We need a powered exoskeleton for both hips, for our gait studies. People wear it on the treadmill, on stairs and between trials on a chair, and it helps them swing the thigh forward and back. We'll build about five a year, for our own lab and a few partners. It's a mid-priced research instrument: cost counts, but good data counts more.

Each hip should get 30 N m continuous and 60 N m at peak, from a straight leg to 60 degrees of flexion, at up to 180 degrees a second. The wearer also needs 90 degrees of flexion to sit, 20 of extension, and 10 of free sideways swing each way. We have to know the torque and angle at each hip, and the legs must still move with the power off. Whatever the software does, it mustn't drive a hip past its range. The wearer needs an emergency stop that can also be taken in the hand.

The wearer carries everything, so keep it to 7 kg with batteries. Our chargers and safety file cover a 37 V pack and 400 W of motor power in all. To pass between the treadmill rails it can be 600 mm wide and 500 mm deep with the wearer standing. It's used indoors and dry. Our pelvic band and shoulder straps are 50 mm webbing. The first wearer weighs 70 kg and is slim: 280 mm across the hips over the band, with thighs 128 mm across at 210 mm below the hip joint and 110 mm at 330 mm, plus a 4 mm liner. Others will be wider and deeper, so the frame must adjust.

**Design reasoning**

## What the hips ask for

180 degrees a second is 3.14 rad/s, so 30 N m is 94 W of output at each hip. Two 200 W motors use the whole 400 W allowance. At peak torque a cuff 268 mm below the hip pushes the thigh with 60 / 0.268 = 224 N.

I set the range at 100 degrees of flexion, 30 of extension and 15 of abduction each way, which leaves margin over sitting and walking.

## Where the drive goes

| Choice | Alternative, at the brief's limits | Taken |
|---|---|---|
| Place of the drive | Motor across the hip axis: 210 + 25 + 78.5 mm a side is 627 mm wide, before any gearbox | Ball screw lying beside the pelvis |
| What carries it | Actuator on the thigh: about 0.8 kg more on each swinging leg | Actuator on the frame |
| Motor to screw | In line, 1:1: 15 N m continuous | Motor folded back above the screw, 7:3 belt |
| Crank length | 100 mm: 47 N m, but 17,600 rpm and a longer screw | 76 mm |

The housing pivots 222 mm behind and 75 mm above the hip. A push rod drives a crank above the hip. From full extension to full flexion the distance from pivot to crank pin falls from 293.9 to 158.9 mm, a stroke of 135 mm.

## Torque through the screw

- **Continuous:** 0.094 N m × 42 / 18 × 2π × 76 / 2.5 × 0.85 = 35.6 N m, at 35 degrees of flexion, where the lever is longest. With the leg straight the lever is 64.5 mm and gives 30.2 N m. A 36-tooth pulley on the screw would give only 26 there, so it has 42 teeth. The price is a faster motor and a rotor that feels a third heavier.
- **Peak:** the 9.4 A limit gives about 1 kN in the rod. That is 60 N m or more from 7 degrees of extension to 68 of flexion.
- **Speed:** 3.14 × 76 = 239 mm/s, so the screw turns at 5,730 rpm and the motor at 13,370.

The screw runs in a preloaded angular-contact pair rated at 4.4 kN along the screw, against 1 kN at peak torque and an estimated 3.7 at the flexion stop with full thrust. Each pivot bearing takes 0.5 kN against 0.95. The hip's double-row bearings see an estimated 1.3 kN a row against 1.6, the thinnest margin of the three at peak torque.

At full flexion the screw's tip passes 15 mm beyond the crank pin. The rod end is therefore bored through, and two short pins replace one long one.

## A crank that measures torque

The crank is a leaf spring with strain gauges on both faces. The gauges sit 24 mm along it. There, 60 N m at the hip bends the leaf by about 38 N m at 7 degrees of extension and at 35 and 68 of flexion, so the signal hardly depends on the angle.

At 60 N m the blade is worst loaded at 68 degrees: at most 990 N × 57.7 mm = 57 N m, and 6 × 57,100 / (22 × 6.5²) = 369 MPa. Hardened 42CrMo4 has an estimated endurance limit of 490 MPa. The price is stiffness, an estimated 4,200 N m/rad, or 0.8 degrees at peak. The torque loop must be tuned for that.

Absolute encoders read the hip and the housing pivot.

## Holding the hip without widening the wearer

Two cranked arms hold the hip shaft between them and bulge to let the crank through. The cuff sits 92 mm inboard, so the inner arm brings an estimated 138 N m to its head. Two dowels 39.5 mm apart take that at 3.5 kN each.

Dowels without play allow no error in spacing. Bar and arms are therefore screwed together, with a mandrel in the bearing seats, and reamed as a set.

The frame is a cross tube and two side tubes, 25 × 19 × 3 mm. An estimated 105 N m at the corner, over a section modulus of 1,138 mm³, is 92 MPa. If all of it reached the pin hole inside the clamp it would be 132 MPa, against a yield of about 500 for 7075-T6. The hole's edge would then see over twice the 132, so its fatigue has to be worked out before release. Spare pin holes at 15 mm steps make the frame wider and deeper. Sleeves on the pad stems set the fit at the pelvis. Each pad rises 21 mm higher than the pelvic band needs, for level slots that take the shoulder straps; without them the straps could only join the band.

## Stops that software cannot pass

A hardened pin in the hub meets teeth on both arms at 100 and 30 degrees, with polyurethane pads two degrees earlier. Full flexion is 6 degrees short of the crank's dead centre, so the stop also keeps the crank from going over. The nut still has 0.4 mm before its buffer at flexion and 3.1 mm at extension. There the rotor runs on by an estimated 2.8 mm, but with the motor's full thrust still on by 5.3 (x²/4 = 1.8 + x), into the screw's end washer. That end needs more travel or a deeper buffer.

The hand-held stop hangs on the left side tube. One contact opens the drives' supply, the other their enable.

## Power and leads

Ten cells in one pack give 37 V, with one plug and one protection board for them all. Two 18.5 V packs in series would give it too, but a single one could burn on the lab's charger.

Both hips at 60 N m and full speed would take 444 W for a moment. The computer therefore holds the two motors to 400 W together, which leaves 54 N m a hip at that speed.

A braking hip can raise the drives' rail once the stop is open, so a clamp switches in a 10 ohm resistor at 46.4 V: 46.4² / 10 = 215 W. The bracket below the computer cools it.

Cables run in clips along the tubes and arms, with slack loops at pivot, hip and abduction hinge. Each supply has its own size of plug.

## Making five a year

At this volume nothing repays a mould or die.

| Pieces | Material | Process, and what it asks |
|---|---|---|
| Cross and side tubes | 7075-T6 | Sawn, drilled; constant section |
| Carrier bars, hip and pivot arms, hub, clevis, rod end, trunnion ring | 7075-T6 | Milled; inside corners rounded to the cutter |
| Posts, housing, struts, cuff saddles, encoder mounts | 6061-T6 | Milled |
| Back bracket, tube liners | 6061-T6 | Laser-cut flat; bracket then drilled and tapped |
| Leaf spring | 42CrMo4 | Milled, hardened, ground |
| Hip shaft, pivot and tip pins | Stainless 303 | Turned |
| Push tube | 6061-T6 | Sawn, bonded in a jig that sets the length |
| Cuffs, stop case and lid | PA12 | Powder printed; cuffs follow each wearer |
| Battery case and lid | PETG | Filament printed |
| Belt guard | Clear resin | Printed |
| Pads; back and board plates | ABS; polycarbonate | Routed |

Motors, ball screws, belts, pulleys, bearings, encoders, computer, servo drives and packs are bought.

## Putting it together and opening it again

1. Clamp the tubes at the corners and drop in the ring pins.
2. Hang the battery case, bracket, backpack and rear pad on the cross tube, then fit the side pads.
3. Build each carrier: inner arms, actuator, outer pivot arm, crank, outer hip arm, then hip shaft, tip pins and encoders.
4. Screw the carrier under its side tube and slide in the rear post.
5. Close the hinge ears round the abduction pin, add the stop and zero the sensors.

The pack drops out behind four thumb screws. A spare arm must be reamed to its own bar.

## Check against the brief

| Target | Verdict |
|---|---|
| 60 N m peak, 0 to 60 degrees | Not shown: 64.5 N m with the leg straight rests on an estimated 1 kN, so the rod's force at 9.4 A must be measured. Missed with both hips at full speed, where the 400 W limit leaves 54 N m: do the studies need both at once? If so, the 400 W allowance must rise to about 444. Strength and fatigue of arms, leaf and cuffs to be tested; the hip arm's estimated 190 MPa at peak is above the 159 or so that 7075-T6 bears for 5 × 10⁸ cycles, so first thicken it or work out its life |
| 30 N m continuous over that range | Not shown, with under 1% to spare: 30.2 N m with the leg straight, 35.6 at 35 degrees. That rests on an estimated efficiency of 0.85, so it is still to be tested; below 0.844 the belt ratio or the motor must change |
| 180 degrees a second | To be tested; needs 13,370 rpm and, at 60 N m, 222 W for a moment from a 200 W motor, whose speed on a nearly empty pack is still to be worked out |
| 90 / 20 flexion and extension, 10 sideways | Met: 100 / 30, and 15; with both legs swung inward the cuffs touch just beyond 10 |
| Torque and angle known | Provided; calibration to be tested |
| Legs move with power off | To be tested; the ball screw turns back, but the wearer also spins the rotor |
| Not driven past range | Metal stops provided; full-speed impact to be tested once the nut has more travel or a deeper buffer at extension, as the rotor brings an estimated 1.8 J, (42 / 36)² = 1.36 times what it would with a 36-tooth pulley |
| Emergency stop in the hand | Provided; pull-off force and the lead's reach to be tested |
| 7 kg | Missed: about 8.1 kg, estimated as 4.6 for the frame with all that is fixed to it and 1.75 for the moving pieces a side. No single piece gives those 1.1 kg back: can the studies accept 8.1 kg? |
| 37 V, 400 W | Met: one 37 V pack, which the lab's chargers can take whole, and 400 W at the motors' rating, with the computer's limit for the moments that would pass it |
| 600 mm wide, 500 mm deep | Met: 540 and about 430 with cables; about 590 and 460 at the largest setting |
| 50 mm webbing | Met: slots 62 mm long, upright for the pelvic band and level for the shoulder straps, which run from two in the rear pad to one in each side pad |
| First wearer, and adjustment | Pads' width and adjustment met: 280 mm between pads, 15 mm steps in the frame. The rear pad lies 201.5 mm behind the hip axis: measure the wearer's depth there and choose its stem and sleeve to suit. Cuffs met by calculation, and to be tested on the wearer: 139 and 121 mm inside at the rims. Half-way up, a thick side inside a plain round cuff would squeeze the liner by up to 3 mm, so cuff and saddle are set back 3 mm toward the strut, with the wall still 10 mm thick |
| Five a year, mid-priced | Not costed; bought parts, machining and assembly have to be priced before release |

The metal tubes and leaf cost mass. The closed cuffs must be pulled on over the foot, and a larger thigh needs a new print. A wearer who has fallen can't get out of them quickly, so each must open at a quick-release buckle in front, clear of the other cuff, and its strength must be worked out again. The metal saddle is sunk 1.4 mm into the cuff, as at 1 mm its top edge would stand about 0.3 mm proud. The drive has no seals beyond those in its bearings, which suits a dry lab only.

I haven't drawn the cuffs' opening in the model below. It holds up the release, and so do the nut's travel or buffer at extension, the hip arm, the fatigue at the pin hole, the prices, and your answers on the mass and on the torque with both hips at full speed.

design.py (build123d, millimetres) builds the pieces and their assembly, and ends with product, the parts list, where each made piece names the folder of its shop programs. Part 1 of 4:

FILE: design.py
"""Powered bilateral hip exoskeleton with ball-screw series-elastic actuators. x forward, y to the wearer's left, z up."""
import functools
from math import atan2, cos, degrees, hypot, radians, sin, sqrt, tan

from build123d import *


# ---- Axes. Heights are above the hip axis, lengths ahead of it.
HIP_HEIGHT, HALF_SPAN = 329.4, 210  # the cuffs' lower rims are at z = 0
FLEXION, EXTENSION, ABDUCTION = 100, 30, 15
POSE = 1.3
PIVOT_X, PIVOT_H = -222, 75
LEAF_LEAN = 66  # the leaf spring, forward from upright, with the leg straight
TIP_OUT, TIP_BACK = 65, 39.5  # tip pin: along the leaf, and behind the hip axis square to it
HINGE_DROP = 36.5  # abduction pin

# ---- Screw holes (clearance to ISO 273, medium up to M6 and fine for M10)
PITCH = {2: 0.4, 2.5: 0.45, 3: 0.5, 4: 0.7, 5: 0.8, 6: 1, 10: 1.5}
CORE = {2: 1.6, 2.5: 2.05, 3: 2.5, 4: 3.3, 5: 4.2, 6: 5, 10: 8.5}
CLEAR = {2: 2.4, 2.5: 2.9, 3: 3.4, 4: 4.5, 5: 5.5, 6: 6.6, 10: 10.5}
SINK = {2.5: 5, 3: 6, 4: 7.5, 5: 9}
SINK_DEPTH = {"guard": 4.5, "bar": 4.5, "mount": 3, "ear": 5, "strut": 4.5}
LEAD_IN, INSERT_D = 0.3, 4  # M3 heat-set inserts
CRUSH = {4: 6, 5: 7}  # sleeves round the bolts that cross a tube
THREAD_DEPTH = {"lug": 12, "post": 12.5, "housing": 7, "hub": 11.5, "bar": 11.5, "shaft": 10.5, "saddle": 12}

# ---- Frame
TUBE_W, TUBE_H, TUBE_R = 25, 19, 2
TUBE_BREAK = 0.3  # the open ends are chamfered inside and out
TUBE_WALL = 3  # 105 N m at the corner, with the hips at peak torque against each other, is 93 MPa
SIDE_H, CROSS_H, CROSS_X = 185, 210.5, -263
SIDE_ENDS, CROSS_LENGTH = (-318, 14), 540
TUBE_UNDER, TUBE_TOP = SIDE_H - TUBE_H / 2, SIDE_H + TUBE_H / 2
PIN_D, PIN_HOLE, PIN_ENDS, RING_R = 8, 8.4, (-37, 34), 13
SIZE_STEP = 15  # pin holes in the tubes' unloaded ends make the frame wider and deeper
CROSS_PINS = [s * (HALF_SPAN + k * SIZE_STEP) for s in (-1, 1) for k in range(3)]
SIDE_PINS = [CROSS_X - k * SIZE_STEP for k in range(3)]
CORNER, CORNER_R, CAP_WALL, PINCH, CHANNEL_W = 46, 3, 5, 1, TUBE_W + 0.3
LUG_OUT, LUG_R, LUG_T = 26, 6, 8
LINER_W, LINER_T, LINER_END = 18, 3, 14  # spreads the post screws' load inside the tube
ACCESS = 8

# ---- Pads, slotted for 50 mm webbing
PAD_H, PAD_T, PAD_R, SLOT_W, SLOT_H, SLOT_IN = 78, 8, 10, 11, 62, 15
STRAP_RISE, STRAP_Y = 21, 50  # the pads rise above the band's slots, with level ones for the shoulder straps
SIDE_PAD_W, SIDE_PAD_Y, SIDE_PAD_H = 96, 140, 203.5
REAR_PAD_W, REAR_PAD_X, REAR_PAD_H = 206, -201.5, 229
FLANGE_BLOCK, FLANGE_BAR, FLANGE_T, FLANGE_BOSS, FLANGE_HIGH = (32, 22), (13, 46), 6, 18, 14
FLANGE_HOLES = (24, 14)
SIDE_STEM, REAR_STEM = 85, 40  # the rear one is a cap screw, keyed from behind over the cross tube
# A sleeve, chosen for the wearer, is clamped on each stem with 20 kN and takes its bending: the joint stays shut to 60 N m, and 43 is the most that it sees
STEM_SLEEVES = (HALF_SPAN - TUBE_W / 2 - SIDE_PAD_Y - PAD_T - FLANGE_HIGH, 21)
PAD_LUG, PAD_LUG_R, PAD_LUG_HOLES = (26, 18), 4, 18

# ---- Backpack
PACK_H = 302
BRACKET_W, BRACKET_T, BRACKET_ENDS, BRACKET_BOLT_Y = 128, 6, (201.5, 257), 48
BRACKET_HOLES = [(s * BRACKET_BOLT_Y, CROSS_H - PACK_H + up) for s in (-1, 1) for up in (0, 11)]
BRACKET_X = CROSS_X + TUBE_W / 2
BACK_T, BACK_X = 6, BRACKET_X + BRACKET_T
PACK_Y, PACK_Z = 83, 52
STANDOFFS = [(y, z) for z in (PACK_Z, -PACK_Z) for y in (-PACK_Y, 0, PACK_Y)]
BACK_SCREWS = [(y, -PACK_Z) for y in (-56, -24, 24, 56)]
COMPUTER_HOLES = [(-37, 0), (46, 22), (46, -22)]
BACK_LIMB, BACK_WINDOW, WINDOW_R, PLATE_R = 19, (-20, 39, 16), 2.2, 3.5
STANDOFF_D, STANDOFF_L = 8, 37
COMPUTER, PORT_Y = (137, 87, 25), 36
CARRIER_T, CARRIER_LIMB, CARRIER_LOBE = 3, 12, 8
BOARD, BOARD_T, BOARD_HOLE_X, BOARD_HOLE_Y = (130, 72), 1.6, 58, 26
BOARD_HOLES = [(x, y) for y in (BOARD_HOLE_Y, -BOARD_HOLE_Y) for x in (-BOARD_HOLE_X, BOARD_HOLE_X)]
SPACER_D, SPACER_L = 6, 15
DRIVE, DRIVE_AT, RIBBON_AT = (31.8, 43.2, 12.7), (47, 0), (57, 1)
DRIVE_HEADERS, HEADER_PITCH = [(-19, 9, 2), (20, 11, 1)], 2.54  # power and feedback, then signals: place, columns, rows
# Sockets on the board; those that serve one leg are given for the right half, and the left half mirrors them
MOTOR_AT, FEEDBACK_AT, HIP_AT, PIVOT_AT, GAUGE_AT, THIGH_AT = (44, -29), (9, 14), (9, 6.5), (9, -1), (9, -8.5), (9, -16)
HEEL_AT, SUPPLY_AT, TRUNK_AT, BATTERY_AT, STOP_AT, RUN_AT = (46, 30), (24, 12), (-24, 12), (-10.5, -29), (6.7, -29), (15.5, -29)
POWER_PITCH, POWER_ROW, POWER_HOLE = 3.96, 0.55, 1.7  # JST VH
# Each supply has a plug of its own size, so that no lead fits a socket that would harm it
SIGNAL_PITCH, SUPPLY_WAYS, IMU_WAYS, GAUGE_WAYS, ENCODER_WAYS, FEEDBACK_WAYS = 1.25, 3, 4, 5, 6, 10  # JST GH
TERMINAL_PITCH, TERMINAL_ROW, TERMINAL_HOLE, TERMINAL_HEADER, TERMINAL_PLUG = 3.81, 1.2, 1.2, (9, 7.2, 9.2), (8.4, 11.1, 17.5)  # the braking resistor's plug-in terminal block
IMU = (17, 26, 5)
# The braking resistor (SOT-227) and its cut-out are screwed to the bracket's rear face, which cools them; their socket lies under the board
RESISTOR, RESISTOR_AT, RESISTOR_PITCH, RESISTOR_FOOT, RESISTOR_TERMINALS = (38, 25, 12), (-31, 235.5 - PACK_H), 30.2, 2, (15, 12.7)
RESISTOR_HOLES = [(RESISTOR_AT[0] + s * RESISTOR_PITCH / 2, RESISTOR_AT[1]) for s in (-1, 1)]
CUT_OUT, CUT_OUT_AT, CUT_OUT_LUG, BRAKE_AT = (16, 7.5, 4), (-31, 252.5 - PACK_H), 0.8, (16.6, -22)

# ---- Battery case
CASE_X, CASE_HALF, CASE_H, CASE_R = (-310, -239), 77, 43, 4
CASE_TOP, CASE_BOLT_Y = CROSS_H - TUBE_H / 2, 58
CASE_WALL, CASE_ROOF, LID_T, LID_BOSS = 2.5, 6, 3, 8.5
LID_SCREW_Y = (-72.5, 41)  # foam pushes the pack against the second pair of bosses
LID_SCREWS = [(x, y) for x in (CASE_X[0] + 4.5, CASE_X[1] - 4.5) for y in LID_SCREW_Y]
LEAD_HOLE, GROMMET = (-287, 46), (7, 10)
SWITCH_AT, SWITCH_HOLE = (-262, CASE_HALF, (LID_T - CASE_ROOF - CASE_H) / 2), (30, 22)  # main switch
CELL, CELL_PAD, SIDE_FOAM = (60.5, 100, 32), (58, 20, 2), (20, 80, 2.75)  # foam, squeezed, grips the pack and lets it swell
CELL_Y = LID_SCREW_Y[1] - LID_BOSS / 2 - CELL[1] / 2
END_FOAM = (50, 20, CELL_Y - CELL[1] / 2 + CASE_HALF - CASE_WALL)
PACK_PLUG, PACK_PLUG_AT = (10.2, 20.5, 5.2), (-285, 58)  # XT30, loose on 80 mm leads

# ---- Hand-held stop. It hangs on the left side tube, under the wearer's hand
STOP_X, STOP_H, STOP_SIZE, STOP_AHEAD, STOP_PANEL = -54, 200, (60, 46, 52), 23, 3
STOP_HOLE, STOP_KEY = 22.3, (3.2, 24.1)  # panel hole and key notch of IEC 60947-5-1
STOP_BLOCK, STOP_LEAD_DOWN = (37, 43), 36  # contact block, across and behind the panel's face
STOP_SCREWS = [(x, s * (STOP_SIZE[1] / 2 - 4.5)) for x, s in ((STOP_AHEAD - 4.5, 1), (STOP_AHEAD - STOP_SIZE[0] + 4.5, -1))]
STOP_CORD, CORD_GRIP, GLAND_THREAD = 6, 5.8, (12, 1.5)  # a gland M12 x 1.5 grips the lead at the case, and a lined P-clip at the frame
P_CLIP, P_CLIP_OFFSET = (9, 12, 1), 10  # over its lining, wide, and its doubled tab
HOOK_W, HOOK_T, HOOK_PLAY, HOOK_BARB = 24, 3, 0.3, 0.8  # the barb is a ramp both ways: a pull of some 15 N takes the stop into the hand

# ---- Carrier
# At peak torque the neck behind the rear post carries 75 N m (77 MPa) and the low limb 43 N m (150 MPa)
BAR_W, BAR_T, BAR_LOW, BAR_HIGH, BAR_RISE, BAR_KNEE, BAR_R = 19, 12, 96, 144.5, -145, 126, 4.5
NECK_UNDER, NECK_RAMP = 139, 8
BAR_SLOT_W, BAR_SLOTS = 7, [(-126, -92), (-86, -52)]
KNEE_SLOT_W, KNEE_SLOT, WEB_SLOT = 9, (-160, -146.5), (112.5, 123)
BLOCK_RECESS, BLOCK_RECESS_DEPTH = (-7, 7), 2  # in the top of the hip block
POST_W, POST_T, POST_HOLES, POST_SLOT = 23, 13, 15, 7
FRONT_POST_X, REAR_POST_X = -34.5, -183
POST_SCREWS = [x + k * POST_HOLES / 2 for x in (FRONT_POST_X, REAR_POST_X) for k in (-1, 1)]
ARM_W, ARM_T, ARM_SLOT, ARM_R, ARM_BEND, HIP_BOSS, PIVOT_BOSS = 24, 8, 8, 6, 8, 36, 30
HIP_TOP, PIVOT_TOP = 117, 89
# The inner hip arm brings 138 N m to its head. A heel along the bar sets its dowels 39.5 apart: 3.5 kN and 81 MPa each
HEEL_END, HEEL_UNDER, HEEL_R, HEEL_LINE = -42, 98.5, 3, 107.5
HIP_DOWELS, HIP_SCREWS = [(x, HEEL_LINE) for x in (FRONT_POST_X, 5)], [(x, 110) for x in (-19, -7)]
PIVOT_DOWELS, PIVOT_SCREWS = [[(s * 6.5, y) for s in (-1, 1)] for y in (76, 84.5)]
# Each fork is first screwed to its bar, with a mandrel in both bearing seats, and the dowel holes are drilled and reamed through all three pieces.
#   The arms' holes are then opened to 6 H7, and the pieces stay together as a set
DOWEL_D, DOWEL_L = 6, BAR_W + 2 * ARM_T
FRONT_POST_H, REAR_POST_H = TUBE_UNDER - HIP_TOP, TUBE_UNDER - BAR_HIGH - BAR_T
HIP_IN, HIP_OUT, PIVOT_IN, PIVOT_OUT = 11.5, 25, 27, 34.5  # faces of the arms at their bearings
HIP_BULGE, ARM_SHOULDER = (21.5, 30), 1.5  # the hip arms' faces where the clevis swings through; ledge behind a bearing
# Faces of the cranked arms from the bearing up: (height, distance from the middle plane, radius of a blend)
# The hip arm's upper crank is twisted as well as bent, so it is thick, blended and unpierced: 190 MPa at peak torque, 95 at the rated
HIP_INNER = [(43, HIP_IN, ARM_R), (53, HIP_BULGE[0], ARM_R), (87, HIP_BULGE[0], ARM_R), (95, BAR_W / 2), (HIP_TOP, BAR_W / 2)]
HIP_OUTER = [(44, HIP_OUT, ARM_BEND), (51, HIP_BULGE[1], ARM_BEND), (92, HIP_BULGE[1], ARM_BEND), (103, BAR_W / 2 + ARM_T, ARM_R), (HIP_TOP, BAR_W / 2 + ARM_T)]
PIVOT_INNER = [(48, PIVOT_IN), (72, BAR_W / 2), (PIVOT_TOP, BAR_W / 2)]
# The pivot arm's crank runs into its head with a blend, beside the dowels
PIVOT_OUTER = [(50, PIVOT_OUT, ARM_BEND), (73, BAR_W / 2 + ARM_T, ARM_BEND), (PIVOT_TOP, BAR_W / 2 + ARM_T)]
HIP_SLOTS, PIVOT_SLOTS = [(21, 40), (55, 80)], [(18, 46), (53, 71)]
HIP_RECESS, HIP_RECESS_FLOOR = (91, 104), 24  # the top slot is blind
# Static rating and load at peak torque: each row of the hip's double-row 3000, which bear tilt and so tie the fork through the shaft, 1.6 and 1.3 kN;
#   pivot 626, 0.95 and 0.5 kN; the screw's angular-contact pair 708, 4.4 and 1 kN along it
HIP_BEARING, PIVOT_BEARING, SCREW_BEARING, TIP_BEARING = (10, 26, 12), (6, 19, 6), (8, 22, 7), (4, 8, 3)

# ---- Hip stops. A pin through the hub seats in padded teeth on both arms, 6 degrees short of the crank's dead centre
STOP_PIN_L, STOP_RADIUS = 40, 21.5
STOP_SEAT = STOP_RADIUS - HIP_BOSS / 2
STOP_SWING = (FLEXION + EXTENSION) / 2  # to each side of straight down
STOP_PIN_ANGLE = EXTENSION - STOP_SWING - 90
SEAT_ANGLE = STOP_SWING - degrees((STOP_SEAT - DOWEL_D / 2) / STOP_RADIUS) - 90  # of the front tooth's seat
TOOTH_OUT, TOOTH_BACK, TOOTH_WRAP, TOOTH_FOOT = 24.5, 9, 30, 48
STOP_PAD, STOP_PAD_HOLE = (4, 5), (4.1, 4.2)  # across and long: the pin meets a pad two degrees before the metal

# ---- Absolute encoders
MOUNT_D, MOUNT_T, MOUNT_BORE, MOUNT_GAP = 43, 5.5, 11.5, 26
PILOT, PILOT_PLAY = 1.2, 0.04  # a spigot centres the mount in its arm, and another the readhead on the mount
MOUNT_HOLES = {"hip": (15.5, (-120, 120)), "pivot": (12.25, (-60, 60, 180))}  # radius, and angles from the notch
HEAD_D, HEAD_T, HEAD_BORE, HEAD_SLOT, HEAD_HOLES = 45, 1.6, 14, 7, 17
MAGNET_D, MAGNET_T, MAGNET_BORE, MAGNET_UP = 19, 7, 6, 9
RING_SPACER = (8, 6.2)  # from the pivot's bearing to its ring. At the hip the shaft's step sets the same air gap, 1 mm
HIP_NOTCH, PIVOT_NOTCH = -30, 90

# ---- Actuator. Lengths are along the screw from the housing pivot.
BARREL_D, BARREL_FLAT = 50, 18
COVER_Z, HOUSING_Z, EAR_Z, MOTOR_PLATE_Z, TRUNNION_Z = -45.5, (-28.5, -12.5), -20, -29.5, (-10.5, 6.5)
COVER_WALL, COVER_BORE, BELT_WAY, COVER_EYE, COVER_SINK = 4.5, 32, 27, 14, 1.5
COVER_HOLES, TRUNNION_HOLES = (33, 25), (23, 22)
EAR_TOP, EAR_R, EAR_HOLE, SADDLE_D, TENSION = 35, 5, (19.5, 26), 32, 1
TRUNNION_FLAT, TRUNNION_LAND, TRUNNION_BORE, NUT_ROOM, NUT_FLOOR = 16, 46, 14, 23, -8.5  # nut and adapter both pass into the room
NUT_BUFFER, BUFFER_T = (19, 6), 1.5  # across and long, at the flexion end of the nut's way; rubber at the other end
NUT_STOP, CLAMP_GAP = NUT_FLOOR + NUT_BUFFER[1], 0.3  # the gap lets the ring clamp the bearings
TRUNNION_W, TRUNNION_GRIP, PIVOT_PIN_D, PIN_DEPTH, COLLAR_D = 48, 7, 6, 11, 8
PRESS, DOWEL_PRESS, RING_PRESS, RUN = 0.03, 0.02, 0.01, 0.04  # on diameter: turned pins, dowels, outer rings of bearings, plain bushes
CENTRE_HOLE = (1.4, 1.2)  # for the tailstock
BEARING_Z, SHOULDER_BORE = -11, 19  # the bearings stand on a shoulder 3.5 thick, and the front one centres the trunnion ring
MOTOR_D, MOTOR_FACE, MOTOR_END, MOTOR_CAP, MOTOR_SHAFT, MOTOR_HOLES = 30, -26.5, 35.5, 16.5, 5, 11
MOTOR_PLATE_R, MOTOR_SEAT, MOTOR_EYE, SHAFT_END = 19.5, MOTOR_D + 0.1, 12, -49
BELT_PITCH, BELT_W, BELT_T, BELT_Z, PULLEY_TEETH = 2, 6, 0.76, -36, (18, 42)  # 146-2GT-6
MOTOR_RISE = 42.3
GUARD_Z, GUARD_R, GUARD_WALL, GUARD_FOOT, GUARD_HOLES = (-52, -32), 10.5, 1.5, (10.5, 19, 3.5), [(-6, 20), (6, 20)]
# When the hip meets a stop at full speed the rotor runs on with 1.8 J, and carrier, arms and leaf give 2 mm a kN. At extension that takes 2.8 of the 3.1 that
#   the nut has left. At flexion it has 6.4 before metal and runs into its buffer: 2.2 mm and 1.9 kN, or 3.2 mm and 3.7 kN with the motor's full thrust
SCREW_D, SCREW_LEAD, SCREW_END, SCREW_TIP = 10, 2.5, 159.5, 174
NUT_D, NUT_L, NOSE_D, NOSE_L = 19.5, 14.5, 17, 7.5  # nose M17 x 1
ROD_LENGTH, ADAPTER_D, ADAPTER_L, ADAPTER_NUT, SLEEVE_D = 161, 22, 22.5, 11, 18.5
PUSH_D, PUSH_BORE, PUSH_END, BOND = 16, 13, 6.5, 0.2
PUSH_ENDS = (NUT_L + NOSE_L + 0.5, ROD_LENGTH + PUSH_END - 0.5)  # sawn short: the bonding jig sets the rod's length
ROD_END_R, ROD_END_BACK, ROD_END_W, ROD_END_BORE = 12.5, 9, 27, PUSH_BORE + 0.2
TIP_PIN_D, TIP_SOCKET = 8, (4, 3, 4.5)  # hexagon across flats, its depth, and the drill's
TIP_THREAD, TIP_RELIEF, TIP_PIN_START = (6, 0.75), (5, 1.2), PUSH_D / 2 + 0.3
STOP_WASHER, STOP_WASHER_BORE, STOP_WASHER_NOSE, TIP_FLANGE = (12.2, 2.2, 0.5), TIP_BEARING[0] + 0.1, 5.4, (9.2, 0.6)
TIP_SHIM_D, TIP_SHIM_T = 5.5, 0.3  # on the inner ring: it holds the turning nut off the outer ring
GUIDE_D, GUIDE_BORE, GUIDE_L = PUSH_BORE - 0.25, TIP_BEARING[1] - 0.05, 2 * (TIP_BEARING[2] - TIP_FLANGE[1])

# ---- Crank
LEAF_W, LEAF_T, LEAF_ENDS, LEAF_SEAT = 22, 6.5, (-25, 75), 11.5
LEAF_HOLES, ROOT_AT = (10, 12), -15
LEAF_ROOT_T, LEAF_RUN_OUT = 10, 25
GAUGE_CLIP_AT, GAUGE_AT_LEAF, JUMPER_AT = 12.5, 24, 46  # the front gauge's wires pass round the leaf's edge
CLEVIS_R, CLEVIS_GAP, CLEVIS_W, CLEVIS_THROAT, CLAMP_T = 9.5, 29.2, 41, 13.5, 4
HUB_SEAT_END, HUB_RELIEF, HUB_TOP, HUB_FRONT, HUB_HEEL, HUB_R, HUB_BOSS = -5.5, 9.8, 10.5, 12.5, 24.5, 4.5, 14
TAIL_T, TAIL_STEP, HINGE_STOP = 18, 26.5, 10
TIP_BUSH, HINGE_BUSH = (TIP_PIN_D, 10, 5.5, 15), (8, 10, 7.5, 15)  # bore, outside, length, flange
FLAT, FLAT_L = 0.5, 8  # flats for set screws
# A screw and washer in the shaft's inner end draw both inner rings and the hub tight against its collar
HIP_RINGS, SHAFT_COLLAR, COLLAR_ROOM, SHAFT_WASHER = HIP_IN + HIP_BEARING[2], 14, 15, (15, 5.3, 1.2)
HIP_SHAFT = (CLAMP_GAP - HIP_RINGS, HIP_OUT + MAGNET_UP, HIP_OUT + MAGNET_UP + MAGNET_T + 1)  # inner end, step, outer end

# ---- Thigh
STRUT, STRUT_R, STRUT_END, STRUT_SLOT, STRUT_SLOT_L, STRUT_SLOT_TOP, STRUT_SLOT_PITCH = 19, 1, 300, 8, 29, 82, 36
TAIL_W = STRUT - 2.4
EAR_T, EAR_L, EAR_SCREWS = 8, 40, (17, 33)
EAR_DOWEL, EAR_DOWEL_D, EAR_DOWEL_L = sum(EAR_SCREWS) / 2, 5, 30
CUFF_D, CUFF_H, CUFF_WALL, CUFF_DROP, CUFF_IN = (150, 132), 120, 5.5, 268, 92
CUFF_PAD, CUFF_PAD_R, CUFF_PITCH = (30, 42), 4, 16
# Half way up, the wall is thick toward the strut and thin elsewhere: its inside is bored twice, on centres 12 apart
#   The thick side is set back to spare the liner, so the outside is 3 wider and its centre lies 1.5 toward the strut
CUFF_THICK, CUFF_THIN, CUFF_OFFSET, CUFF_BACK = 10, 3.2, 12, 3
# A saddle, bonded flush inside, takes the thigh's 18.5 N m out of the nylon (15 MPa at peak) and is screwed metal to metal on the strut
SADDLE, SADDLE_STEM, SADDLE_SUNK, SADDLE_R = (60, 30, 4), 16, 1.4, 4
THIGH_IMU, HEEL_SOCKET = 228, STRUT_END - 5.5  # on the strut's rear face, clear of the cuff at each of its heights


def crank_tip(flexion):
    lean = radians(LEAF_LEAN - flexion)
    return TIP_OUT * sin(lean) - TIP_BACK * cos(lean), TIP_OUT * cos(lean) + TIP_BACK * sin(lean)


def reach(flexion):
    x, h = crank_tip(flexion)
    return hypot(x - PIVOT_X, h - PIVOT_H)


def tilt(flexion):
    x, h = crank_tip(flexion)
    return degrees(atan2(h - PIVOT_H, x - PIVOT_X))


# ======== Shared sketches and features
ON = (Align.CENTER, Align.CENTER, Align.MIN)
UNDER = (Align.CENTER, Align.CENTER, Align.MAX)


def grid(x, y):
    return [(i * x / 2, j * y / 2) for j in (1, -1) for i in (-1, 1)]


def circle_of(radius, first, count=3):
    return [polar(radius, first + 360 * k / count) for k in range(count)]


def polar(radius, angle):
    return radius * cos(radians(angle)), radius * sin(radians(angle))


def mount_holes(joint, notch=0):
    radius, angles = MOUNT_HOLES[joint]
    return [polar(radius, notch + a) for a in angles]


def outline(corners, plane=Plane.XY):
    """A polygon; a corner's third number is its radius."""
    with BuildSketch(plane) as sketch:
        turns = sum(a[0] * b[1] - a[1] * b[0] for a, b in zip(corners, [*corners[1:], corners[0]]))
        Polygon(*[c[:2] for c in (corners if turns > 0 else corners[::-1])], align=None)
        for x, y, *radius in corners:
            if radius:
                fillet(sketch.vertices().sort_by_distance((x, y, 0))[0], radius[0])
    return sketch.sketch


def half_section(points):
    """(diameter, z) pairs, to be revolved about Z."""
    return outline([(d / 2, z) for d, z in points], Plane.XZ)


def round_about(circles, plane=Plane.XY):
    """The outline that a taut band takes round circles (x, y, r), listed anticlockwise."""
    def normal(a, b):
        return atan2(b[1] - a[1], b[0] - a[0]) - atan2(sqrt(hypot(b[0] - a[0], b[1] - a[1]) ** 2 - (a[2] - b[2]) ** 2), a[2] - b[2])

    def on(c, angle):
        return c[0] + c[2] * cos(angle), c[1] + c[2] * sin(angle)

    with BuildSketch(plane) as sketch:
        with BuildLine():
            for before, c, after in zip([circles[-1], *circles], circles, [*circles[1:], circles[0]]):
                start, end = normal(before, c), normal(c, after)
                ThreePointArc(on(c, start), on(c, start + (end - start) % radians(360) / 2), on(c, end))
                Line(on(c, end), on(after, end))
        make_face()
    return sketch.sketch


def inside_corners(sketch):
    """The vertices at which a sketch's outline turns into its material."""
    face, found = sketch.faces()[0], []
    for v in face.vertices():
        if sum(face.is_inside((v.X + x, v.Y + y, 0)) for x, y in circle_of(0.2, 2, 36)) > 19:
            found.append(v)
    return found


def lattice(limbs, width, lobes=()):
    """Straight limbs (from, to) with round lobes, and routed inside corners."""
    with BuildSketch() as sketch:
        for a, b in limbs:
            with Locations(((a[0] + b[0]) / 2, (a[1] + b[1]) / 2)):
                SlotCenterToCenter(hypot(b[0] - a[0], b[1] - a[1]), width, rotation=degrees(atan2(b[1] - a[1], b[0] - a[0])))
        for lobe in lobes:
            with Locations(lobe):
                Circle(CARRIER_LOBE)
        fillet(inside_corners(sketch), PLATE_R)
    return sketch.sketch


class Blind(BasePartObject):
    """A blind hole down from each location: tapped to depth, drilled three pitches deeper."""

    def __init__(self, size, depth):
        core, floor = CORE[size] / 2, depth + 3 * PITCH[size]
        points = [(0, 0), (size / 2, 0), (size / 2, depth), (core, depth), (core, floor), (0, floor + core / tan(radians(59)))]
        super().__init__(Solid.revolve(Face(Wire.make_polygon([(r, 0, -z) for r, z in points])), 360, Axis.Z), mode=Mode.SUBTRACT)


class Seat(BasePartObject):
    """A bore down from each location, with its lead-in."""

    def __init__(self, d, depth):
        points = [(0, 0), (d / 2 + LEAD_IN, 0), (d / 2, LEAD_IN), (d / 2, depth), (0, depth)]
        super().__init__(Solid.revolve(Face(Wire.make_polygon([(r, 0, -z) for r, z in points])), 360, Axis.Z), mode=Mode.SUBTRACT)


class Drilled(BasePartObject):
    """A blind hole down from each location, with the drill's point."""

    def __init__(self, d, depth, above=0):
        points = [(0, -above), (d / 2, -above), (d / 2, depth), (0, depth + d / 2 / tan(radians(59)))]
        super().__init__(Solid.revolve(Face(Wire.make_polygon([(r, 0, -z) for r, z in points])), 360, Axis.Z), mode=Mode.SUBTRACT)


def facing(origin, way, x=None):
    """A place whose z points along way."""
    return Location(Plane(origin, z_dir=way) if x is None else Plane(origin, x_dir=x, z_dir=way))


def slots(spans, width, plane=Plane.XY, upright=True):
    with BuildSketch(plane) as sketch:
        for a, b in spans:
            with Locations((0, (a + b) / 2) if upright else ((a + b) / 2, 0)):
                SlotOverall(abs(b - a), width, rotation=90 * upright)
    return sketch.sketch


def turned(points):
    with BuildPart() as piece:
        revolve(half_section(points), Axis.Z)
    return piece.part


def tube(outside, bore, start, end):
    return turned([(bore, start), (outside, start), (outside, end), (bore, end)])


# ======== Frame
def tube_section(plane):
    with BuildSketch(plane) as sketch:
        RectangleRounded(TUBE_W, TUBE_H, TUBE_R)
        Rectangle(TUBE_W - 2 * TUBE_WALL, TUBE_H - 2 * TUBE_WALL, mode=Mode.SUBTRACT)
    return sketch.sketch


def make_cross_tube():
    with BuildPart() as piece:
        extrude(tube_section(Plane.XZ), CROSS_LENGTH / 2, both=True)
        chamfer(piece.faces().filter_by(Axis.Y).edges(), TUBE_BREAK)
        with Locations(*[(0, y) for y in CROSS_PINS]):
            Hole(PIN_HOLE / 2)
        with Locations((0, -CASE_BOLT_Y), (0, CASE_BOLT_Y), *[facing((0, s * BRACKET_BOLT_Y, 0), (-1, 0, 0)) for s in (-1, 1)]):
            Hole(CLEAR[5] / 2)
            Cylinder((CRUSH[5] + 0.2) / 2, TUBE_W, align=ON, mode=Mode.SUBTRACT)
    return piece.part


def make_side_tube():
    with BuildPart() as piece:
        extrude(tube_section(Plane.YZ.offset(SIDE_ENDS[0])), SIDE_ENDS[1] - SIDE_ENDS[0])
        chamfer(piece.faces().filter_by(Axis.X).edges(), TUBE_BREAK)
        with Locations(*[(x, 0) for x in SIDE_PINS]):
            Hole(PIN_HOLE / 2)
        with Locations(*[(x, 0) for x in (*POST_SCREWS, -PAD_LUG_HOLES / 2, PAD_LUG_HOLES / 2)]):
            Hole(CLEAR[4] / 2)
        with Locations(*[(x, 0) for x in POST_SCREWS]):
            Cylinder(ACCESS / 2, TUBE_H, align=ON, mode=Mode.SUBTRACT)
        with GridLocations(PAD_LUG_HOLES, 0, 2, 1):
            Cylinder((CRUSH[4] + 0.2) / 2, TUBE_H, align=UNDER, mode=Mode.SUBTRACT)
    return piece.part


def make_tube_liner():
    with BuildPart() as piece:
        with BuildSketch():
            with Locations(((FRONT_POST_X + REAR_POST_X) / 2, 0)):
                RectangleRounded(FRONT_POST_X - REAR_POST_X + 2 * LINER_END, LINER_W, CORNER_R)
            with Locations(*[(x, 0) for x in POST_SCREWS]):
                Circle(CLEAR[4] / 2, mode=Mode.SUBTRACT)
        extrude(amount=LINER_T)
    return piece.part


def lugged(plane):
    """The corner's square with a lug to each side along the plane's x."""
    c = CORNER / 2 - CORNER_R
    return round_about([(LUG_OUT, 0, LUG_R), (c, c, CORNER_R), (-c, c, CORNER_R), (-LUG_OUT, 0, LUG_R), (-c, -c, CORNER_R), (c, -c, CORNER_R)], plane)


def make_corner_block():
    apart = (CROSS_H - SIDE_H) / 2
    half = apart - PINCH / 2
    with BuildPart() as piece:
        with BuildSketch():
            RectangleRounded(CORNER, CORNER, CORNER_R)
        extrude(amount=half, both=True)
        for face in (Plane.XY, Plane((0, 0, 0), x_dir=(0, 1, 0), z_dir=(0, 0, -1))):
            extrude(lugged(face.offset(half - LUG_T)), LUG_T, dir=face.z_dir)
            with Locations(face.offset(apart)):
                Box(CHANNEL_W, 2 * CORNER, TUBE_H, mode=Mode.SUBTRACT)
                with GridLocations(2 * LUG_OUT, 0, 2, 1):
                    Hole(5 / 2)
        Hole(PIN_HOLE / 2)
    return piece.part


def make_corner_cap():
    with BuildPart() as piece:
        with BuildSketch(Plane.XY.offset(PINCH / 2)):
            RectangleRounded(CORNER, CORNER, CORNER_R)
        extrude(amount=(TUBE_H - PINCH) / 2 + CAP_WALL)
        extrude(lugged(Plane.XY.offset(PINCH / 2)), LUG_T, dir=(0, 0, 1))
        Box(CHANNEL_W, 2 * CORNER, TUBE_H, mode=Mode.SUBTRACT)
        with Locations((0, 0, PINCH / 2 + LUG_T)), GridLocations(2 * LUG_OUT, 0, 2, 1):
            Hole(CLEAR[5] / 2)
            Cylinder(SINK[5] / 2, CORNER, align=ON, mode=Mode.SUBTRACT)
        Hole(PIN_HOLE / 2)
    return piece.part


def make_ring_pin():
    (low, high), stack = PIN_ENDS, (CROSS_H - SIDE_H + TUBE_H) / 2 + CAP_WALL
    with BuildPart() as piece:
        revolve(half_section([(0, low), (PIN_D - 3, low), (PIN_D, low + 1.5), (PIN_D, high - 1), (PIN_D - 2, high), (0, high)]), Axis.Z)
        with Locations(facing((0, 0, stack + 0.8 + RING_R), (0, 1, 0))):
            Torus(RING_R, 0.8)
        with Locations(facing((PIN_D / 2 - 1.6, 0, -stack - 2.5), (1, 0, 0))):
            Cylinder(1.7, PIN_D, align=ON, mode=Mode.SUBTRACT)
            Sphere(1.6)  # the sprung detent ball, drawn pressed in
    return piece.part


# ======== Pads
def pad(width, straps):
    """y points up."""
    with BuildPart() as piece:
        with BuildSketch():
            with Locations((0, STRAP_RISE / 2)):
                RectangleRounded(width, PAD_H + STRAP_RISE, PAD_R)
            with GridLocations(width - 2 * SLOT_IN, 0, 2, 1):
                SlotOverall(SLOT_H, SLOT_W, rotation=90, mode=Mode.SUBTRACT)
            with Locations(*[(x, PAD_H / 2 + STRAP_RISE - SLOT_IN) for x in straps]):
                SlotOverall(SLOT_H, SLOT_W, mode=Mode.SUBTRACT)
        extrude(amount=-PAD_T)
        with Locations(*grid(*FLANGE_HOLES)):
            Hole(INSERT_D / 2, 6)
    return piece.part


def make_side_pad():
    return pad(SIDE_PAD_W, [0])


def make_rear_pad():
    return pad(REAR_PAD_W, [-STRAP_Y, STRAP_Y])


def make_pad_flange():
    with BuildPart() as piece:
        with BuildSketch() as cross:
            RectangleRounded(*FLANGE_BLOCK, PLATE_R)
            RectangleRounded(*FLANGE_BAR, PAD_LUG_R)
            fillet(inside_corners(cross), PLATE_R)
            with Locations(*grid(*FLANGE_HOLES)):
                Circle(CLEAR[3] / 2, mode=Mode.SUBTRACT)
        extrude(amount=FLANGE_T)
        Cylinder(FLANGE_BOSS / 2, FLANGE_HIGH, align=ON)
        Hole(10 / 2)
    return piece.part


def make_pad_lug():
    w, h = PAD_LUG
    with BuildPart() as piece:
        extrude(outline([(-w / 2, 0), (w / 2, 0), (w / 2, h, PAD_LUG_R), (-w / 2, h, PAD_LUG_R)]), TUBE_W / 2, both=True)
        with Locations((0, SIDE_PAD_H - TUBE_TOP)):
            Hole(CLEAR[10] / 2)
        with Locations(*[facing((s * PAD_LUG_HOLES / 2, 0, 0), (0, -1, 0)) for s in (-1, 1)]):
            Blind(4, THREAD_DEPTH["lug"])
    return piece.part


# ======== Backpack. The plates are drawn as seen from the front.
def make_back_bracket():
    low, high = (h - PACK_H for h in BRACKET_ENDS)
    with BuildPart() as piece:
        with BuildSketch():
            with Locations((0, (low + high) / 2)):
                RectangleRounded(BRACKET_W, high - low, PAD_LUG_R)
            with Locations((0, high)):
                SlotCenterToCenter(2 * (high + PACK_Z), STANDOFF_D + 4, rotation=90, mode=Mode.SUBTRACT)
        extrude(amount=BRACKET_T)
        with Locations(*BRACKET_HOLES):
            Hole(CLEAR[5] / 2)
        with Locations((0, REAR_PAD_H - PACK_H)):
            Hole(CLEAR[10] / 2)
        with Locations(*BACK_SCREWS, *RESISTOR_HOLES):
            Hole(4 / 2)
        with Locations(CUT_OUT_AT):
            Hole(3 / 2)
    return piece.part


def make_back_plate():
    hub, upper, lower = COMPUTER_HOLES
    top_right, top, top_left, low_right, low, low_left = STANDOFFS
    web = upper[1] * hub[0] / (hub[0] - upper[0])
    limbs = [(hub, top_right), (hub, low_right), (upper, top_left), (lower, low_left), (upper, lower), (hub, upper), (hub, lower),
             (low_right, low_left), (top, (0, web + 2)), (low, (0, -web - 2))]
    apex, base, half = BACK_WINDOW
    with BuildPart() as piece:
        extrude(lattice(limbs, BACK_LIMB), BACK_T)
        extrude(outline([(apex, 0, WINDOW_R), (base, -half, WINDOW_R), (base, half, WINDOW_R)]), BACK_T, mode=Mode.SUBTRACT)
        with Locations(*STANDOFFS, *BACK_SCREWS, *COMPUTER_HOLES):
            Hole(CLEAR[4] / 2)
    return piece.part


def make_board_plate():
    a, b, c, d = BOARD_HOLES
    inner = [a, (0, BOARD_HOLE_Y), b, c, (0, -BOARD_HOLE_Y), d]
    limbs = [*zip(STANDOFFS, inner), (a, b), (c, d), (a, c), (b, d)]
    with BuildPart() as piece:
        extrude(lattice(limbs, CARRIER_LIMB, STANDOFFS), CARRIER_T)
        with Locations(*STANDOFFS):
            Hole(CLEAR[4] / 2)
        with Locations(*BOARD_HOLES):
            Hole(CLEAR[3] / 2)
    return piece.part


def make_interface_board():
    with BuildPart() as piece:
        with BuildSketch():
            Rectangle(*BOARD)
            with Locations(*BOARD_HOLES):
                Circle(3.2 / 2, mode=Mode.SUBTRACT)
            for (x, y), ways in ((MOTOR_AT, 3), ((-MOTOR_AT[0], MOTOR_AT[1]), 3), (BATTERY_AT, 4), (STOP_AT, 2)):
                with Locations((x, y + POWER_ROW)), GridLocations(POWER_PITCH, 0, ways, 1):
                    Circle(POWER_HOLE / 2, mode=Mode.SUBTRACT)
            with Locations(BRAKE_AT), GridLocations(TERMINAL_PITCH, 0, 2, 1):
                Circle(TERMINAL_HOLE / 2, mode=Mode.SUBTRACT)
        extrude(amount=BOARD_T)
    return piece.part


def make_standoff():
    with BuildPart() as piece:
        Cylinder(STANDOFF_D / 2, STANDOFF_L, align=UNDER)
        with Locations(Location(), facing((0, 0, -STANDOFF_L), (0, 0, -1))):
            Blind(4, 12)
    return piece.part


def make_computer():
    w, h, t = COMPUTER
    with BuildPart() as piece:
        with BuildSketch():
            RectangleRounded(w, h, 8)
        extrude(amount=-t)
        fillet(piece.edges().filter_by(Axis.Z, reverse=True), 3)
        with Locations(*COMPUTER_HOLES):
            Hole(4 / 2, 6)
        with Locations(*[(s * PORT_Y, -h / 2, -t / 2) for s in (-1, 1)]):
            Box(46, 10, 8, mode=Mode.SUBTRACT)  # expansion ports
    return piece.part


def make_servo_drive():
    w, h, t = DRIVE
    with BuildPart() as piece:
        for y, columns, rows in DRIVE_HEADERS:
            with Locations((0, y)):
                Box(columns * HEADER_PITCH, rows * HEADER_PITCH, 6, align=ON)
        with Locations((0, 0, 6)):
            Box(w, h, 1.6, align=ON)
        with Locations((0, 0, 7.6)), GridLocations(0, 12.6, 1, 3):
            Box(w - 2, 11.6, t - 7.6, align=ON)
    return piece.part


def make_plug(ways, pitch, deep, high):
    """A keyed plug standing in its socket."""
    with BuildPart() as piece:
        Box((ways - 1) * pitch + 4.2, deep, high * 0.6, align=ON)
        Box((ways - 1) * pitch + 2.6, deep - 1, high, align=ON)
        with Locations((0, deep / 2, high * 0.35)):
            Box(2.4, 1.4, high * 0.6, align=ON)  # latch
    return piece.part


def make_resistor_plug():
    """A terminal block in its side-entry header. The board lies at y = 0, and z runs from the header's back toward the wires."""
    (wide, high, long), lying = TERMINAL_PLUG, (Align.CENTER, Align.MIN, Align.MIN)
    with BuildPart() as piece:
        Box(*TERMINAL_HEADER, align=lying)
        with Locations((0, 0, TERMINAL_HEADER[2])):
            Box(wide, high, long - TERMINAL_HEADER[2], align=lying)
    return piece.part


def make_resistor():
    long, wide, high = RESISTOR
    with BuildPart() as piece:
        with BuildSketch():
            RectangleRounded(long, wide, 3)
        extrude(amount=high - 3)
        with Locations((0, 0, high - 3)), GridLocations(*RESISTOR_TERMINALS, 2, 2):
            Cylinder(3.5, 3, align=ON)
        with Locations((0, 0, RESISTOR_FOOT)), GridLocations(RESISTOR_PITCH, 0, 2, 1):
            Cylinder(4, high, align=ON, mode=Mode.SUBTRACT)
            Hole(4.2 / 2)
    return piece.part


def make_cut_out():
    long, wide, high = CUT_OUT
    with BuildPart() as piece:
        extrude(eye(wide / 2, wide / 2), CUT_OUT_LUG)
        with Locations((-(long + wide) / 2, 0)):
            Box(long, wide, high, align=ON)
        Hole(3.2 / 2)
    return piece.part


def make_inertial_unit():
    with BuildPart() as piece:
        with BuildSketch():
            RectangleRounded(*IMU[:2], 2)
        extrude(amount=IMU[2])
    return piece.part


def make_heel_socket():
    """Takes the plug of the insole's force sensor."""
    with BuildPart() as piece:
        Box(5, 11, 4.2, align=ON)
        with Locations((0, 5.5, 2.1)):
            Box(3.8, 9, 3, mode=Mode.SUBTRACT)
    return piece.part


def make_cable_clip(bore):
    with BuildPart() as piece:
        with BuildSketch(Plane.YZ):
            Rectangle(bore + 2, 1.5 + bore / 2, align=(Align.CENTER, Align.MIN))
            with Locations((0, 1.5 + bore / 2)):
                Circle(bore / 2 + 1)
                Circle(bore / 2, mode=Mode.SUBTRACT)
        extrude(amount=4, both=True)
    return piece.part


def make_p_clip():
    """The loop lies behind the bolt, along y."""
    d, wide, tab = P_CLIP
    with BuildPart() as piece:
        extrude(eye(wide / 2, P_CLIP_OFFSET), tab)
        Hole(5.3 / 2)
        with Locations(facing((-P_CLIP_OFFSET, 0, d / 2), (0, 1, 0))):
            Cylinder(d / 2, wide)
            Hole(CORD_GRIP / 2)
    return piece.part


# ======== Battery case. z = 0 is its top.
def case_outline(inset, z):
    with BuildSketch(Plane.XY.offset(z)) as sketch:
        with Locations((sum(CASE_X) / 2, 0)):
            RectangleRounded(CASE_X[1] - CASE_X[0] - 2 * inset, 2 * (CASE_HALF - inset), CASE_R - inset)
    return sketch.sketch


def make_battery_case():
    rim = LID_T - CASE_H
    with BuildPart() as piece:
        extrude(case_outline(0, 0), rim)
        extrude(case_outline(CASE_WALL, -CASE_ROOF), rim, mode=Mode.SUBTRACT)
        with Locations(*LID_SCREWS):
            Cylinder(LID_BOSS / 2, -rim, align=UNDER)
        with Locations(*[facing((x, y, rim), (0, 0, -1)) for x, y in LID_SCREWS]):
            Hole(INSERT_D / 2, 7)
        with Locations((CROSS_X, -CASE_BOLT_Y), (CROSS_X, CASE_BOLT_Y)):
            Hole(6 / 2)
        with Locations(LEAD_HOLE):
            Hole(GROMMET[1] / 2)
        with Locations(facing(SWITCH_AT, (0, 1, 0), (1, 0, 0))):
            Box(*SWITCH_HOLE, 2 * CASE_WALL, mode=Mode.SUBTRACT)
    return piece.part


def make_battery_lid():
    with BuildPart() as piece:
        extrude(case_outline(0, -CASE_H), LID_T)
        with Locations(*[(x, y, -CASE_H) for x, y in LID_SCREWS]):
            Hole(CLEAR[3] / 2)
    return piece.part


def make_battery():
    with BuildPart() as piece:
        Box(*CELL, align=ON)
        fillet(piece.edges().filter_by(Axis.Y), 2)
    return piece.part


def make_foam(size):
    with BuildPart() as piece:
        Box(*size, align=UNDER)
    return piece.part


def make_main_switch():
    w, h = (side - 0.2 for side in SWITCH_HOLE)
    with BuildPart() as piece:
        Box(w - 4, h, 22, align=UNDER)
        Box(w, h, CASE_WALL, align=UNDER)
        Box(w + 3, h + 3, 2, align=ON)
        extrude(outline([(-11, 2), (11, 2), (11, 6), (0, 4), (-11, 3)], Plane.XZ), 8.5, both=True)
        for s in (-1, 1):  # sprung wings, rooted at the rear
            extrude(outline([(s * x, z) for x, z in ((w / 2 - 2, -18), (w / 2 + 0.6, -CASE_WALL - 0.1), (w / 2 - 0.2, -CASE_WALL - 0.1), (w / 2 - 2, -13))], Plane.XZ), 4, both=True)
        with Locations((0, 0, -22)), GridLocations(11, 11, 2, 2):
            Box(0.8, 6.3, 7, align=UNDER)
    return piece.part


def make_pack_plug():
    """Plug and socket, mated."""
    with BuildPart() as piece:
        Box(*PACK_PLUG, align=UNDER)
        chamfer(piece.edges().filter_by(Axis.Y).group_by(Axis.X)[0], 1.2)
    return piece.part


def make_grommet():
    (bore, neck), wall, lip = GROMMET, CASE_ROOF, 1.5
    return turned([(bore, lip), (neck + 2 * lip, lip), (neck + 2 * lip, 0), (neck, 0), (neck, -wall), (neck + 2 * lip, -wall),
                   (neck + 2 * lip, -wall - lip), (bore, -wall - lip)])


# ======== Hand-held stop. z = 0 is the panel, on the button's axis; the hook points to -y.
STOP_LEAD = facing((STOP_AHEAD - STOP_SIZE[0], 0, -STOP_LEAD_DOWN), (-1, 0, 0))


def stop_outline(inset, z):
    with BuildSketch(Plane.XY.offset(z)) as sketch:
        with Locations((STOP_AHEAD - STOP_SIZE[0] / 2, 0)):
            RectangleRounded(STOP_SIZE[0] - 2 * inset, STOP_SIZE[1] - 2 * inset, CASE_R - inset)
    return sketch.sketch


def make_stop_case():
    rim, wall = LID_T - STOP_SIZE[2], -STOP_SIZE[1] / 2
    leg, top, under, barb = wall - TUBE_W - HOOK_PLAY, TUBE_TOP - STOP_H, TUBE_UNDER - STOP_H, HOOK_BARB + HOOK_PLAY / 2
    with BuildPart() as piece:
        extrude(stop_outline(0, 0), rim)
        extrude(stop_outline(CASE_WALL, -STOP_PANEL), rim, mode=Mode.SUBTRACT)
        extrude(outline([(wall, 0), (leg - HOOK_T, 0, HOOK_T), (leg - HOOK_T, under - 3), (leg, under - 3), (leg + barb, under - 0.6), (leg + barb, under + 0.3),
                         (leg, under + 1.4), (leg, top, 1), (wall, top)], Plane.YZ), HOOK_W / 2, both=True)
        with Locations(*STOP_SCREWS):
            Cylinder(LID_BOSS / 2, -rim, align=UNDER)
        with Locations(*[facing((x, y, rim), (0, 0, -1)) for x, y in STOP_SCREWS]):
            Hole(INSERT_D / 2, 7)
        Hole(STOP_HOLE / 2, STOP_PANEL)
        Box(STOP_KEY[1] - STOP_HOLE / 2, STOP_KEY[0], STOP_PANEL, align=(Align.MIN, Align.CENTER, Align.MAX), mode=Mode.SUBTRACT)
        with Locations(STOP_LEAD):
            Hole((GLAND_THREAD[0] + 0.2) / 2, CASE_WALL)
    return piece.part


def make_stop_lid():
    with BuildPart() as piece:
        extrude(stop_outline(0, -STOP_SIZE[2]), LID_T)
        with Locations(*[(x, y, -STOP_SIZE[2]) for x, y in STOP_SCREWS]):
            Hole(CLEAR[3] / 2)
    return piece.part


def make_stop_switch():
    with BuildPart() as piece:
        revolve(half_section([(0, -22), (20, -22), (20, -12), (22, -12), (22, 0), (29, 0), (29, 4), (18, 4), (18, 10), (38, 10), (38, 17), (28, 21), (0, 22)]), Axis.Z)
        Box(STOP_KEY[1] - STOP_HOLE / 2 - 0.2, STOP_KEY[0] - 0.2, STOP_PANEL - 0.5, align=(Align.MIN, Align.CENTER, Align.MAX))
    return piece.part


def make_gland():
    """Its seal is closed on the lead."""
    d = GLAND_THREAD[0]
    with BuildPart() as piece:
        revolve(half_section([(0, -8), (d, -8), (d, 5.5), (16.8, 5.5), (16.8, 16), (15.9, 17.1), (d, 22), (0, 22)]), Axis.Z)
        with BuildSketch():
            RegularPolygon(15 / 2, 6, major_radius=False)
        extrude(amount=3.5)
        Hole(CORD_GRIP / 2)
    return piece.part


def make_stop_contacts():
    d, deep = STOP_BLOCK
    return turned([(0, -deep), (d, -deep), (d, -14), (20, -14), (20, -22), (0, -22)])

# ======== Carrier. These pieces are drawn as seen from the wearer's right: x forward, y up.
def make_carrier_bar():
    half, low, high, rise = ARM_W / 2, BAR_LOW + BAR_T, BAR_HIGH + BAR_T, BAR_RISE + BAR_T
    knee = BAR_KNEE - BAR_T * tan(radians(22.5))
    rear, block = PIVOT_H + PIVOT_TOP, PIVOT_X + half
    foot = FRONT_POST_X - POST_W / 2  # the hip block runs on under the front post, to bear 120 N m at peak torque
    with BuildPart() as piece:
        extrude(outline([(half, BAR_LOW), (half, HIP_TOP), (foot, HIP_TOP), (foot, low, BAR_R), (rise, low, BAR_R), (rise, BAR_KNEE, BAR_R),
                         (rise - high + BAR_KNEE, high, BAR_R), (block, high, BAR_R), (block, rear), (PIVOT_X - half, rear), (PIVOT_X - half, BAR_HIGH),
                         (block - NECK_RAMP, BAR_HIGH, BAR_R), (block, NECK_UNDER, BAR_R), (BAR_RISE - NECK_UNDER + knee, NECK_UNDER, BAR_R), (BAR_RISE, knee, BAR_R),
                         (BAR_RISE, BAR_LOW, BAR_R)]), BAR_W / 2, both=True)
        for spans, width in ((BAR_SLOTS, BAR_SLOT_W), ([KNEE_SLOT], KNEE_SLOT_W)):
            extrude(slots(spans, width, Plane.XZ.offset(-BAR_HIGH), False), BAR_HIGH, both=True, mode=Mode.SUBTRACT)
        extrude(slots([WEB_SLOT], KNEE_SLOT_W, Plane((rise, 0, 0), x_dir=(0, 0, 1), z_dir=(-1, 0, 0))), 2 * BAR_T, mode=Mode.SUBTRACT)
        extrude(slots([BLOCK_RECESS], KNEE_SLOT_W, Plane.XZ.offset(-HIP_TOP), False), BLOCK_RECESS_DEPTH, mode=Mode.SUBTRACT)
        for axis, dowels, screws in (((0, 0), HIP_DOWELS, HIP_SCREWS), ((PIVOT_X, PIVOT_H), PIVOT_DOWELS, PIVOT_SCREWS)):
            with Locations(axis):
                with Locations(*screws):
                    Hole(4 / 2)
                with Locations(*[facing((*at, s * BAR_W / 2), (0, 0, s)) for at in dowels for s in (-1, 1)]):
                    Seat(DOWEL_D - DOWEL_PRESS, BAR_W / 2)
        with Locations(*[facing((x, BAR_LOW, 0), (0, -1, 0)) for x in POST_SCREWS[:2]]):
            CounterBoreHole(CLEAR[4] / 2, SINK[4] / 2, SINK_DEPTH["bar"])
        with Locations(*[facing((x, high, 0), (0, 1, 0)) for x in POST_SCREWS[2:]]):
            Blind(4, THREAD_DEPTH["bar"])
    return piece.part


def make_front_post():
    high = FRONT_POST_H
    with BuildPart() as piece:
        Box(POST_W, high, POST_T)
        extrude(slots([(3, high / 2 - 7), (7 - high / 2, -3)], POST_SLOT), POST_T, both=True, mode=Mode.SUBTRACT)
        with Locations(*[facing((x, y, 0), (0, y, 0)) for x, y in grid(POST_HOLES, high)]):
            Blind(4, THREAD_DEPTH["post"])
    return piece.part


def make_rear_post():
    high = REAR_POST_H
    with BuildPart() as piece:
        Box(POST_W, high, POST_T)
        extrude(slots([(4 - high / 2, high / 2 - 4)], POST_SLOT), POST_T, both=True, mode=Mode.SUBTRACT)
        with Locations(*[facing((s * POST_HOLES / 2, 0, 0), (0, 1, 0)) for s in (-1, 1)]):
            Hole(CLEAR[4] / 2)
    return piece.part


def arm(shape, inner, outer, windows, bearing, dowels, screws, mounts, pads=(), recess=None):
    face, back = inner[0][1], outer[0][1]
    with BuildPart() as piece:
        extrude(shape, PIVOT_OUT, dir=(0, 0, 1))
        extrude(outline([(-HIP_BOSS, face), *inner, *outer[::-1], (-HIP_BOSS, back)], Plane.YZ), 2 * HIP_BOSS, both=True, mode=Mode.INTERSECT)
        extrude(slots(windows, ARM_SLOT), PIVOT_OUT, mode=Mode.SUBTRACT)
        if recess:
            extrude(recess, PIVOT_OUT, mode=Mode.SUBTRACT)
        with Locations(facing((0, 0, face), (0, 0, -1))):
            Seat(bearing[1] - RING_PRESS, bearing[2])
        with Locations((0, 0, back)):
            Seat(bearing[1] - 2 * ARM_SHOULDER, back - face)
        with Locations(*mounts):
            Hole(2.5 / 2)
        with Locations(*screws):
            Hole(CLEAR[4] / 2)
        with Locations(*[facing((*at, BAR_W / 2), (0, 0, -1)) for at in dowels]):
            Seat(DOWEL_D, PIVOT_OUT)
        for pad_seat in pads:
            with Locations(pad_seat):
                Drilled(*STOP_PAD_HOLE, above=STOP_SEAT)
    return piece.part


def on_tooth(out, back, side=1):
    """A point of the front tooth, or of its mirror image: out along the radius through its seat, and back from there into the tooth."""
    x, y = polar(hypot(out, back), SEAT_ANGLE + degrees(atan2(back, out)))
    return side * x, y


PAD_SEATS = [facing((*on_tooth(STOP_RADIUS, STOP_SEAT, s), (HIP_IN + STOP_PIN_L / 2) / 2), (*on_tooth(0, -1, s), 0)) for s in (-1, 1)]


def make_hip_arm():
    boss, half, lip = HIP_BOSS / 2, ARM_W / 2, polar(STOP_SEAT, 90 - TOOTH_WRAP)
    with BuildSketch() as shape:
        Circle(boss)
        add(outline([(half, 0), (half, HIP_TOP), (HEEL_END, HIP_TOP, HEEL_R), (HEEL_END, HEEL_UNDER, HEEL_R), (-half, HEEL_UNDER), (-half, 0)]))
        fillet(inside_corners(shape), ARM_R)
        for s in (-1, 1):
            with BuildLine():
                seat = ThreePointArc(on_tooth(boss, 0, s), on_tooth(STOP_RADIUS, STOP_SEAT, s), on_tooth(STOP_RADIUS + lip[0], lip[1], s))
                Polyline(seat @ 1, on_tooth(TOOTH_OUT, lip[1], s), on_tooth(TOOTH_OUT, TOOTH_BACK, s), on_tooth(*polar(boss, TOOTH_FOOT), s), (0, 0), seat @ 0)
            make_face()
    recess = slots([HIP_RECESS], ARM_SLOT, Plane.XY.offset(HIP_RECESS_FLOOR))
    return arm(shape.sketch, HIP_INNER, HIP_OUTER, HIP_SLOTS, HIP_BEARING, HIP_DOWELS, HIP_SCREWS, mount_holes("hip", HIP_NOTCH), PAD_SEATS, recess)


def make_mirrored_hip_arm():
    with BuildPart() as piece:
        mirror(make_hip_arm(), Plane.YZ)
    return piece.part


def make_pivot_arm():
    with BuildSketch() as shape:
        Circle(PIVOT_BOSS / 2)
        Rectangle(ARM_W, PIVOT_TOP, align=(Align.CENTER, Align.MIN))
        fillet(inside_corners(shape), ARM_R)
    return arm(shape.sketch, PIVOT_INNER, PIVOT_OUTER, PIVOT_SLOTS, PIVOT_BEARING, PIVOT_DOWELS, PIVOT_SCREWS, mount_holes("pivot", PIVOT_NOTCH))


# ======== Encoders. The notch points along x.
def encoder_mount(joint, bearing, collar_room=None):
    spigot, pilot, gap = bearing[1] - 2 * ARM_SHOULDER - PILOT_PLAY, HEAD_BORE - PILOT_PLAY, MOUNT_D * tan(radians(MOUNT_GAP))
    with BuildPart() as piece:
        revolve(half_section([(MOUNT_BORE, -PILOT), (spigot, -PILOT), (spigot, 0), (MOUNT_D, 0), (MOUNT_D, MOUNT_T), (pilot, MOUNT_T), (pilot, MOUNT_T + PILOT),
                              (MOUNT_BORE, MOUNT_T + PILOT)]), Axis.Z)
        extrude(outline([(0, 0), (MOUNT_D, -gap), (MOUNT_D, gap)]), MOUNT_D, both=True, mode=Mode.SUBTRACT)
        if collar_room:
            Cylinder(collar_room / 2, 2 * PILOT, mode=Mode.SUBTRACT)
        with Locations(*[(x, y, MOUNT_T) for x, y in mount_holes(joint)]):
            CounterBoreHole(CLEAR[2.5] / 2, SINK[2.5] / 2, SINK_DEPTH["mount"])
        with Locations(*circle_of(HEAD_HOLES, 60)):
            Hole(2 / 2)
    return piece.part


def make_encoder_mount():
    return encoder_mount("hip", HIP_BEARING, COLLAR_ROOM)


def make_pivot_mount():
    return encoder_mount("pivot", PIVOT_BEARING)


def make_readhead():
    with BuildPart() as piece:
        with BuildSketch():
            Circle(HEAD_D / 2)
            Circle(HEAD_BORE / 2, mode=Mode.SUBTRACT)
            Rectangle(HEAD_D, HEAD_SLOT, align=(Align.MIN, Align.CENTER), mode=Mode.SUBTRACT)
            with Locations(*circle_of(HEAD_HOLES, 60)):
                Circle(CLEAR[2] / 2, mode=Mode.SUBTRACT)
        extrude(amount=HEAD_T)
        with Locations((-HEAD_BORE / 2 - 2, 0, HEAD_T)):
            Box(3, 4, 0.9, align=ON)  # sensor chip
        with Locations((HEAD_HOLES + 2, HEAD_SLOT / 2 + 2.3, 0)):
            Box(5, 4, 3.5, align=UNDER)  # socket
    return piece.part


def make_magnet_ring():
    with BuildPart() as piece:
        revolve(half_section([(MAGNET_BORE, 0), (MAGNET_D, 0), (MAGNET_D, MAGNET_T - 0.6), (MAGNET_D - 1.2, MAGNET_T), (MAGNET_BORE, MAGNET_T)]), Axis.Z)
        with Locations(facing((0, 0, MAGNET_T / 2), (0, 1, 0))):
            Cylinder(3 / 2, MAGNET_D, align=ON, mode=Mode.SUBTRACT)
    return piece.part


# ======== Actuator. z runs along the screw from the housing pivot, y up.
def barrel(d, flat, z):
    with BuildSketch(Plane.XY.offset(z)) as sketch:
        Circle(d / 2)
        with Locations((0, flat)):
            Rectangle(d, d, align=(Align.CENTER, Align.MIN), mode=Mode.SUBTRACT)
    return sketch.sketch
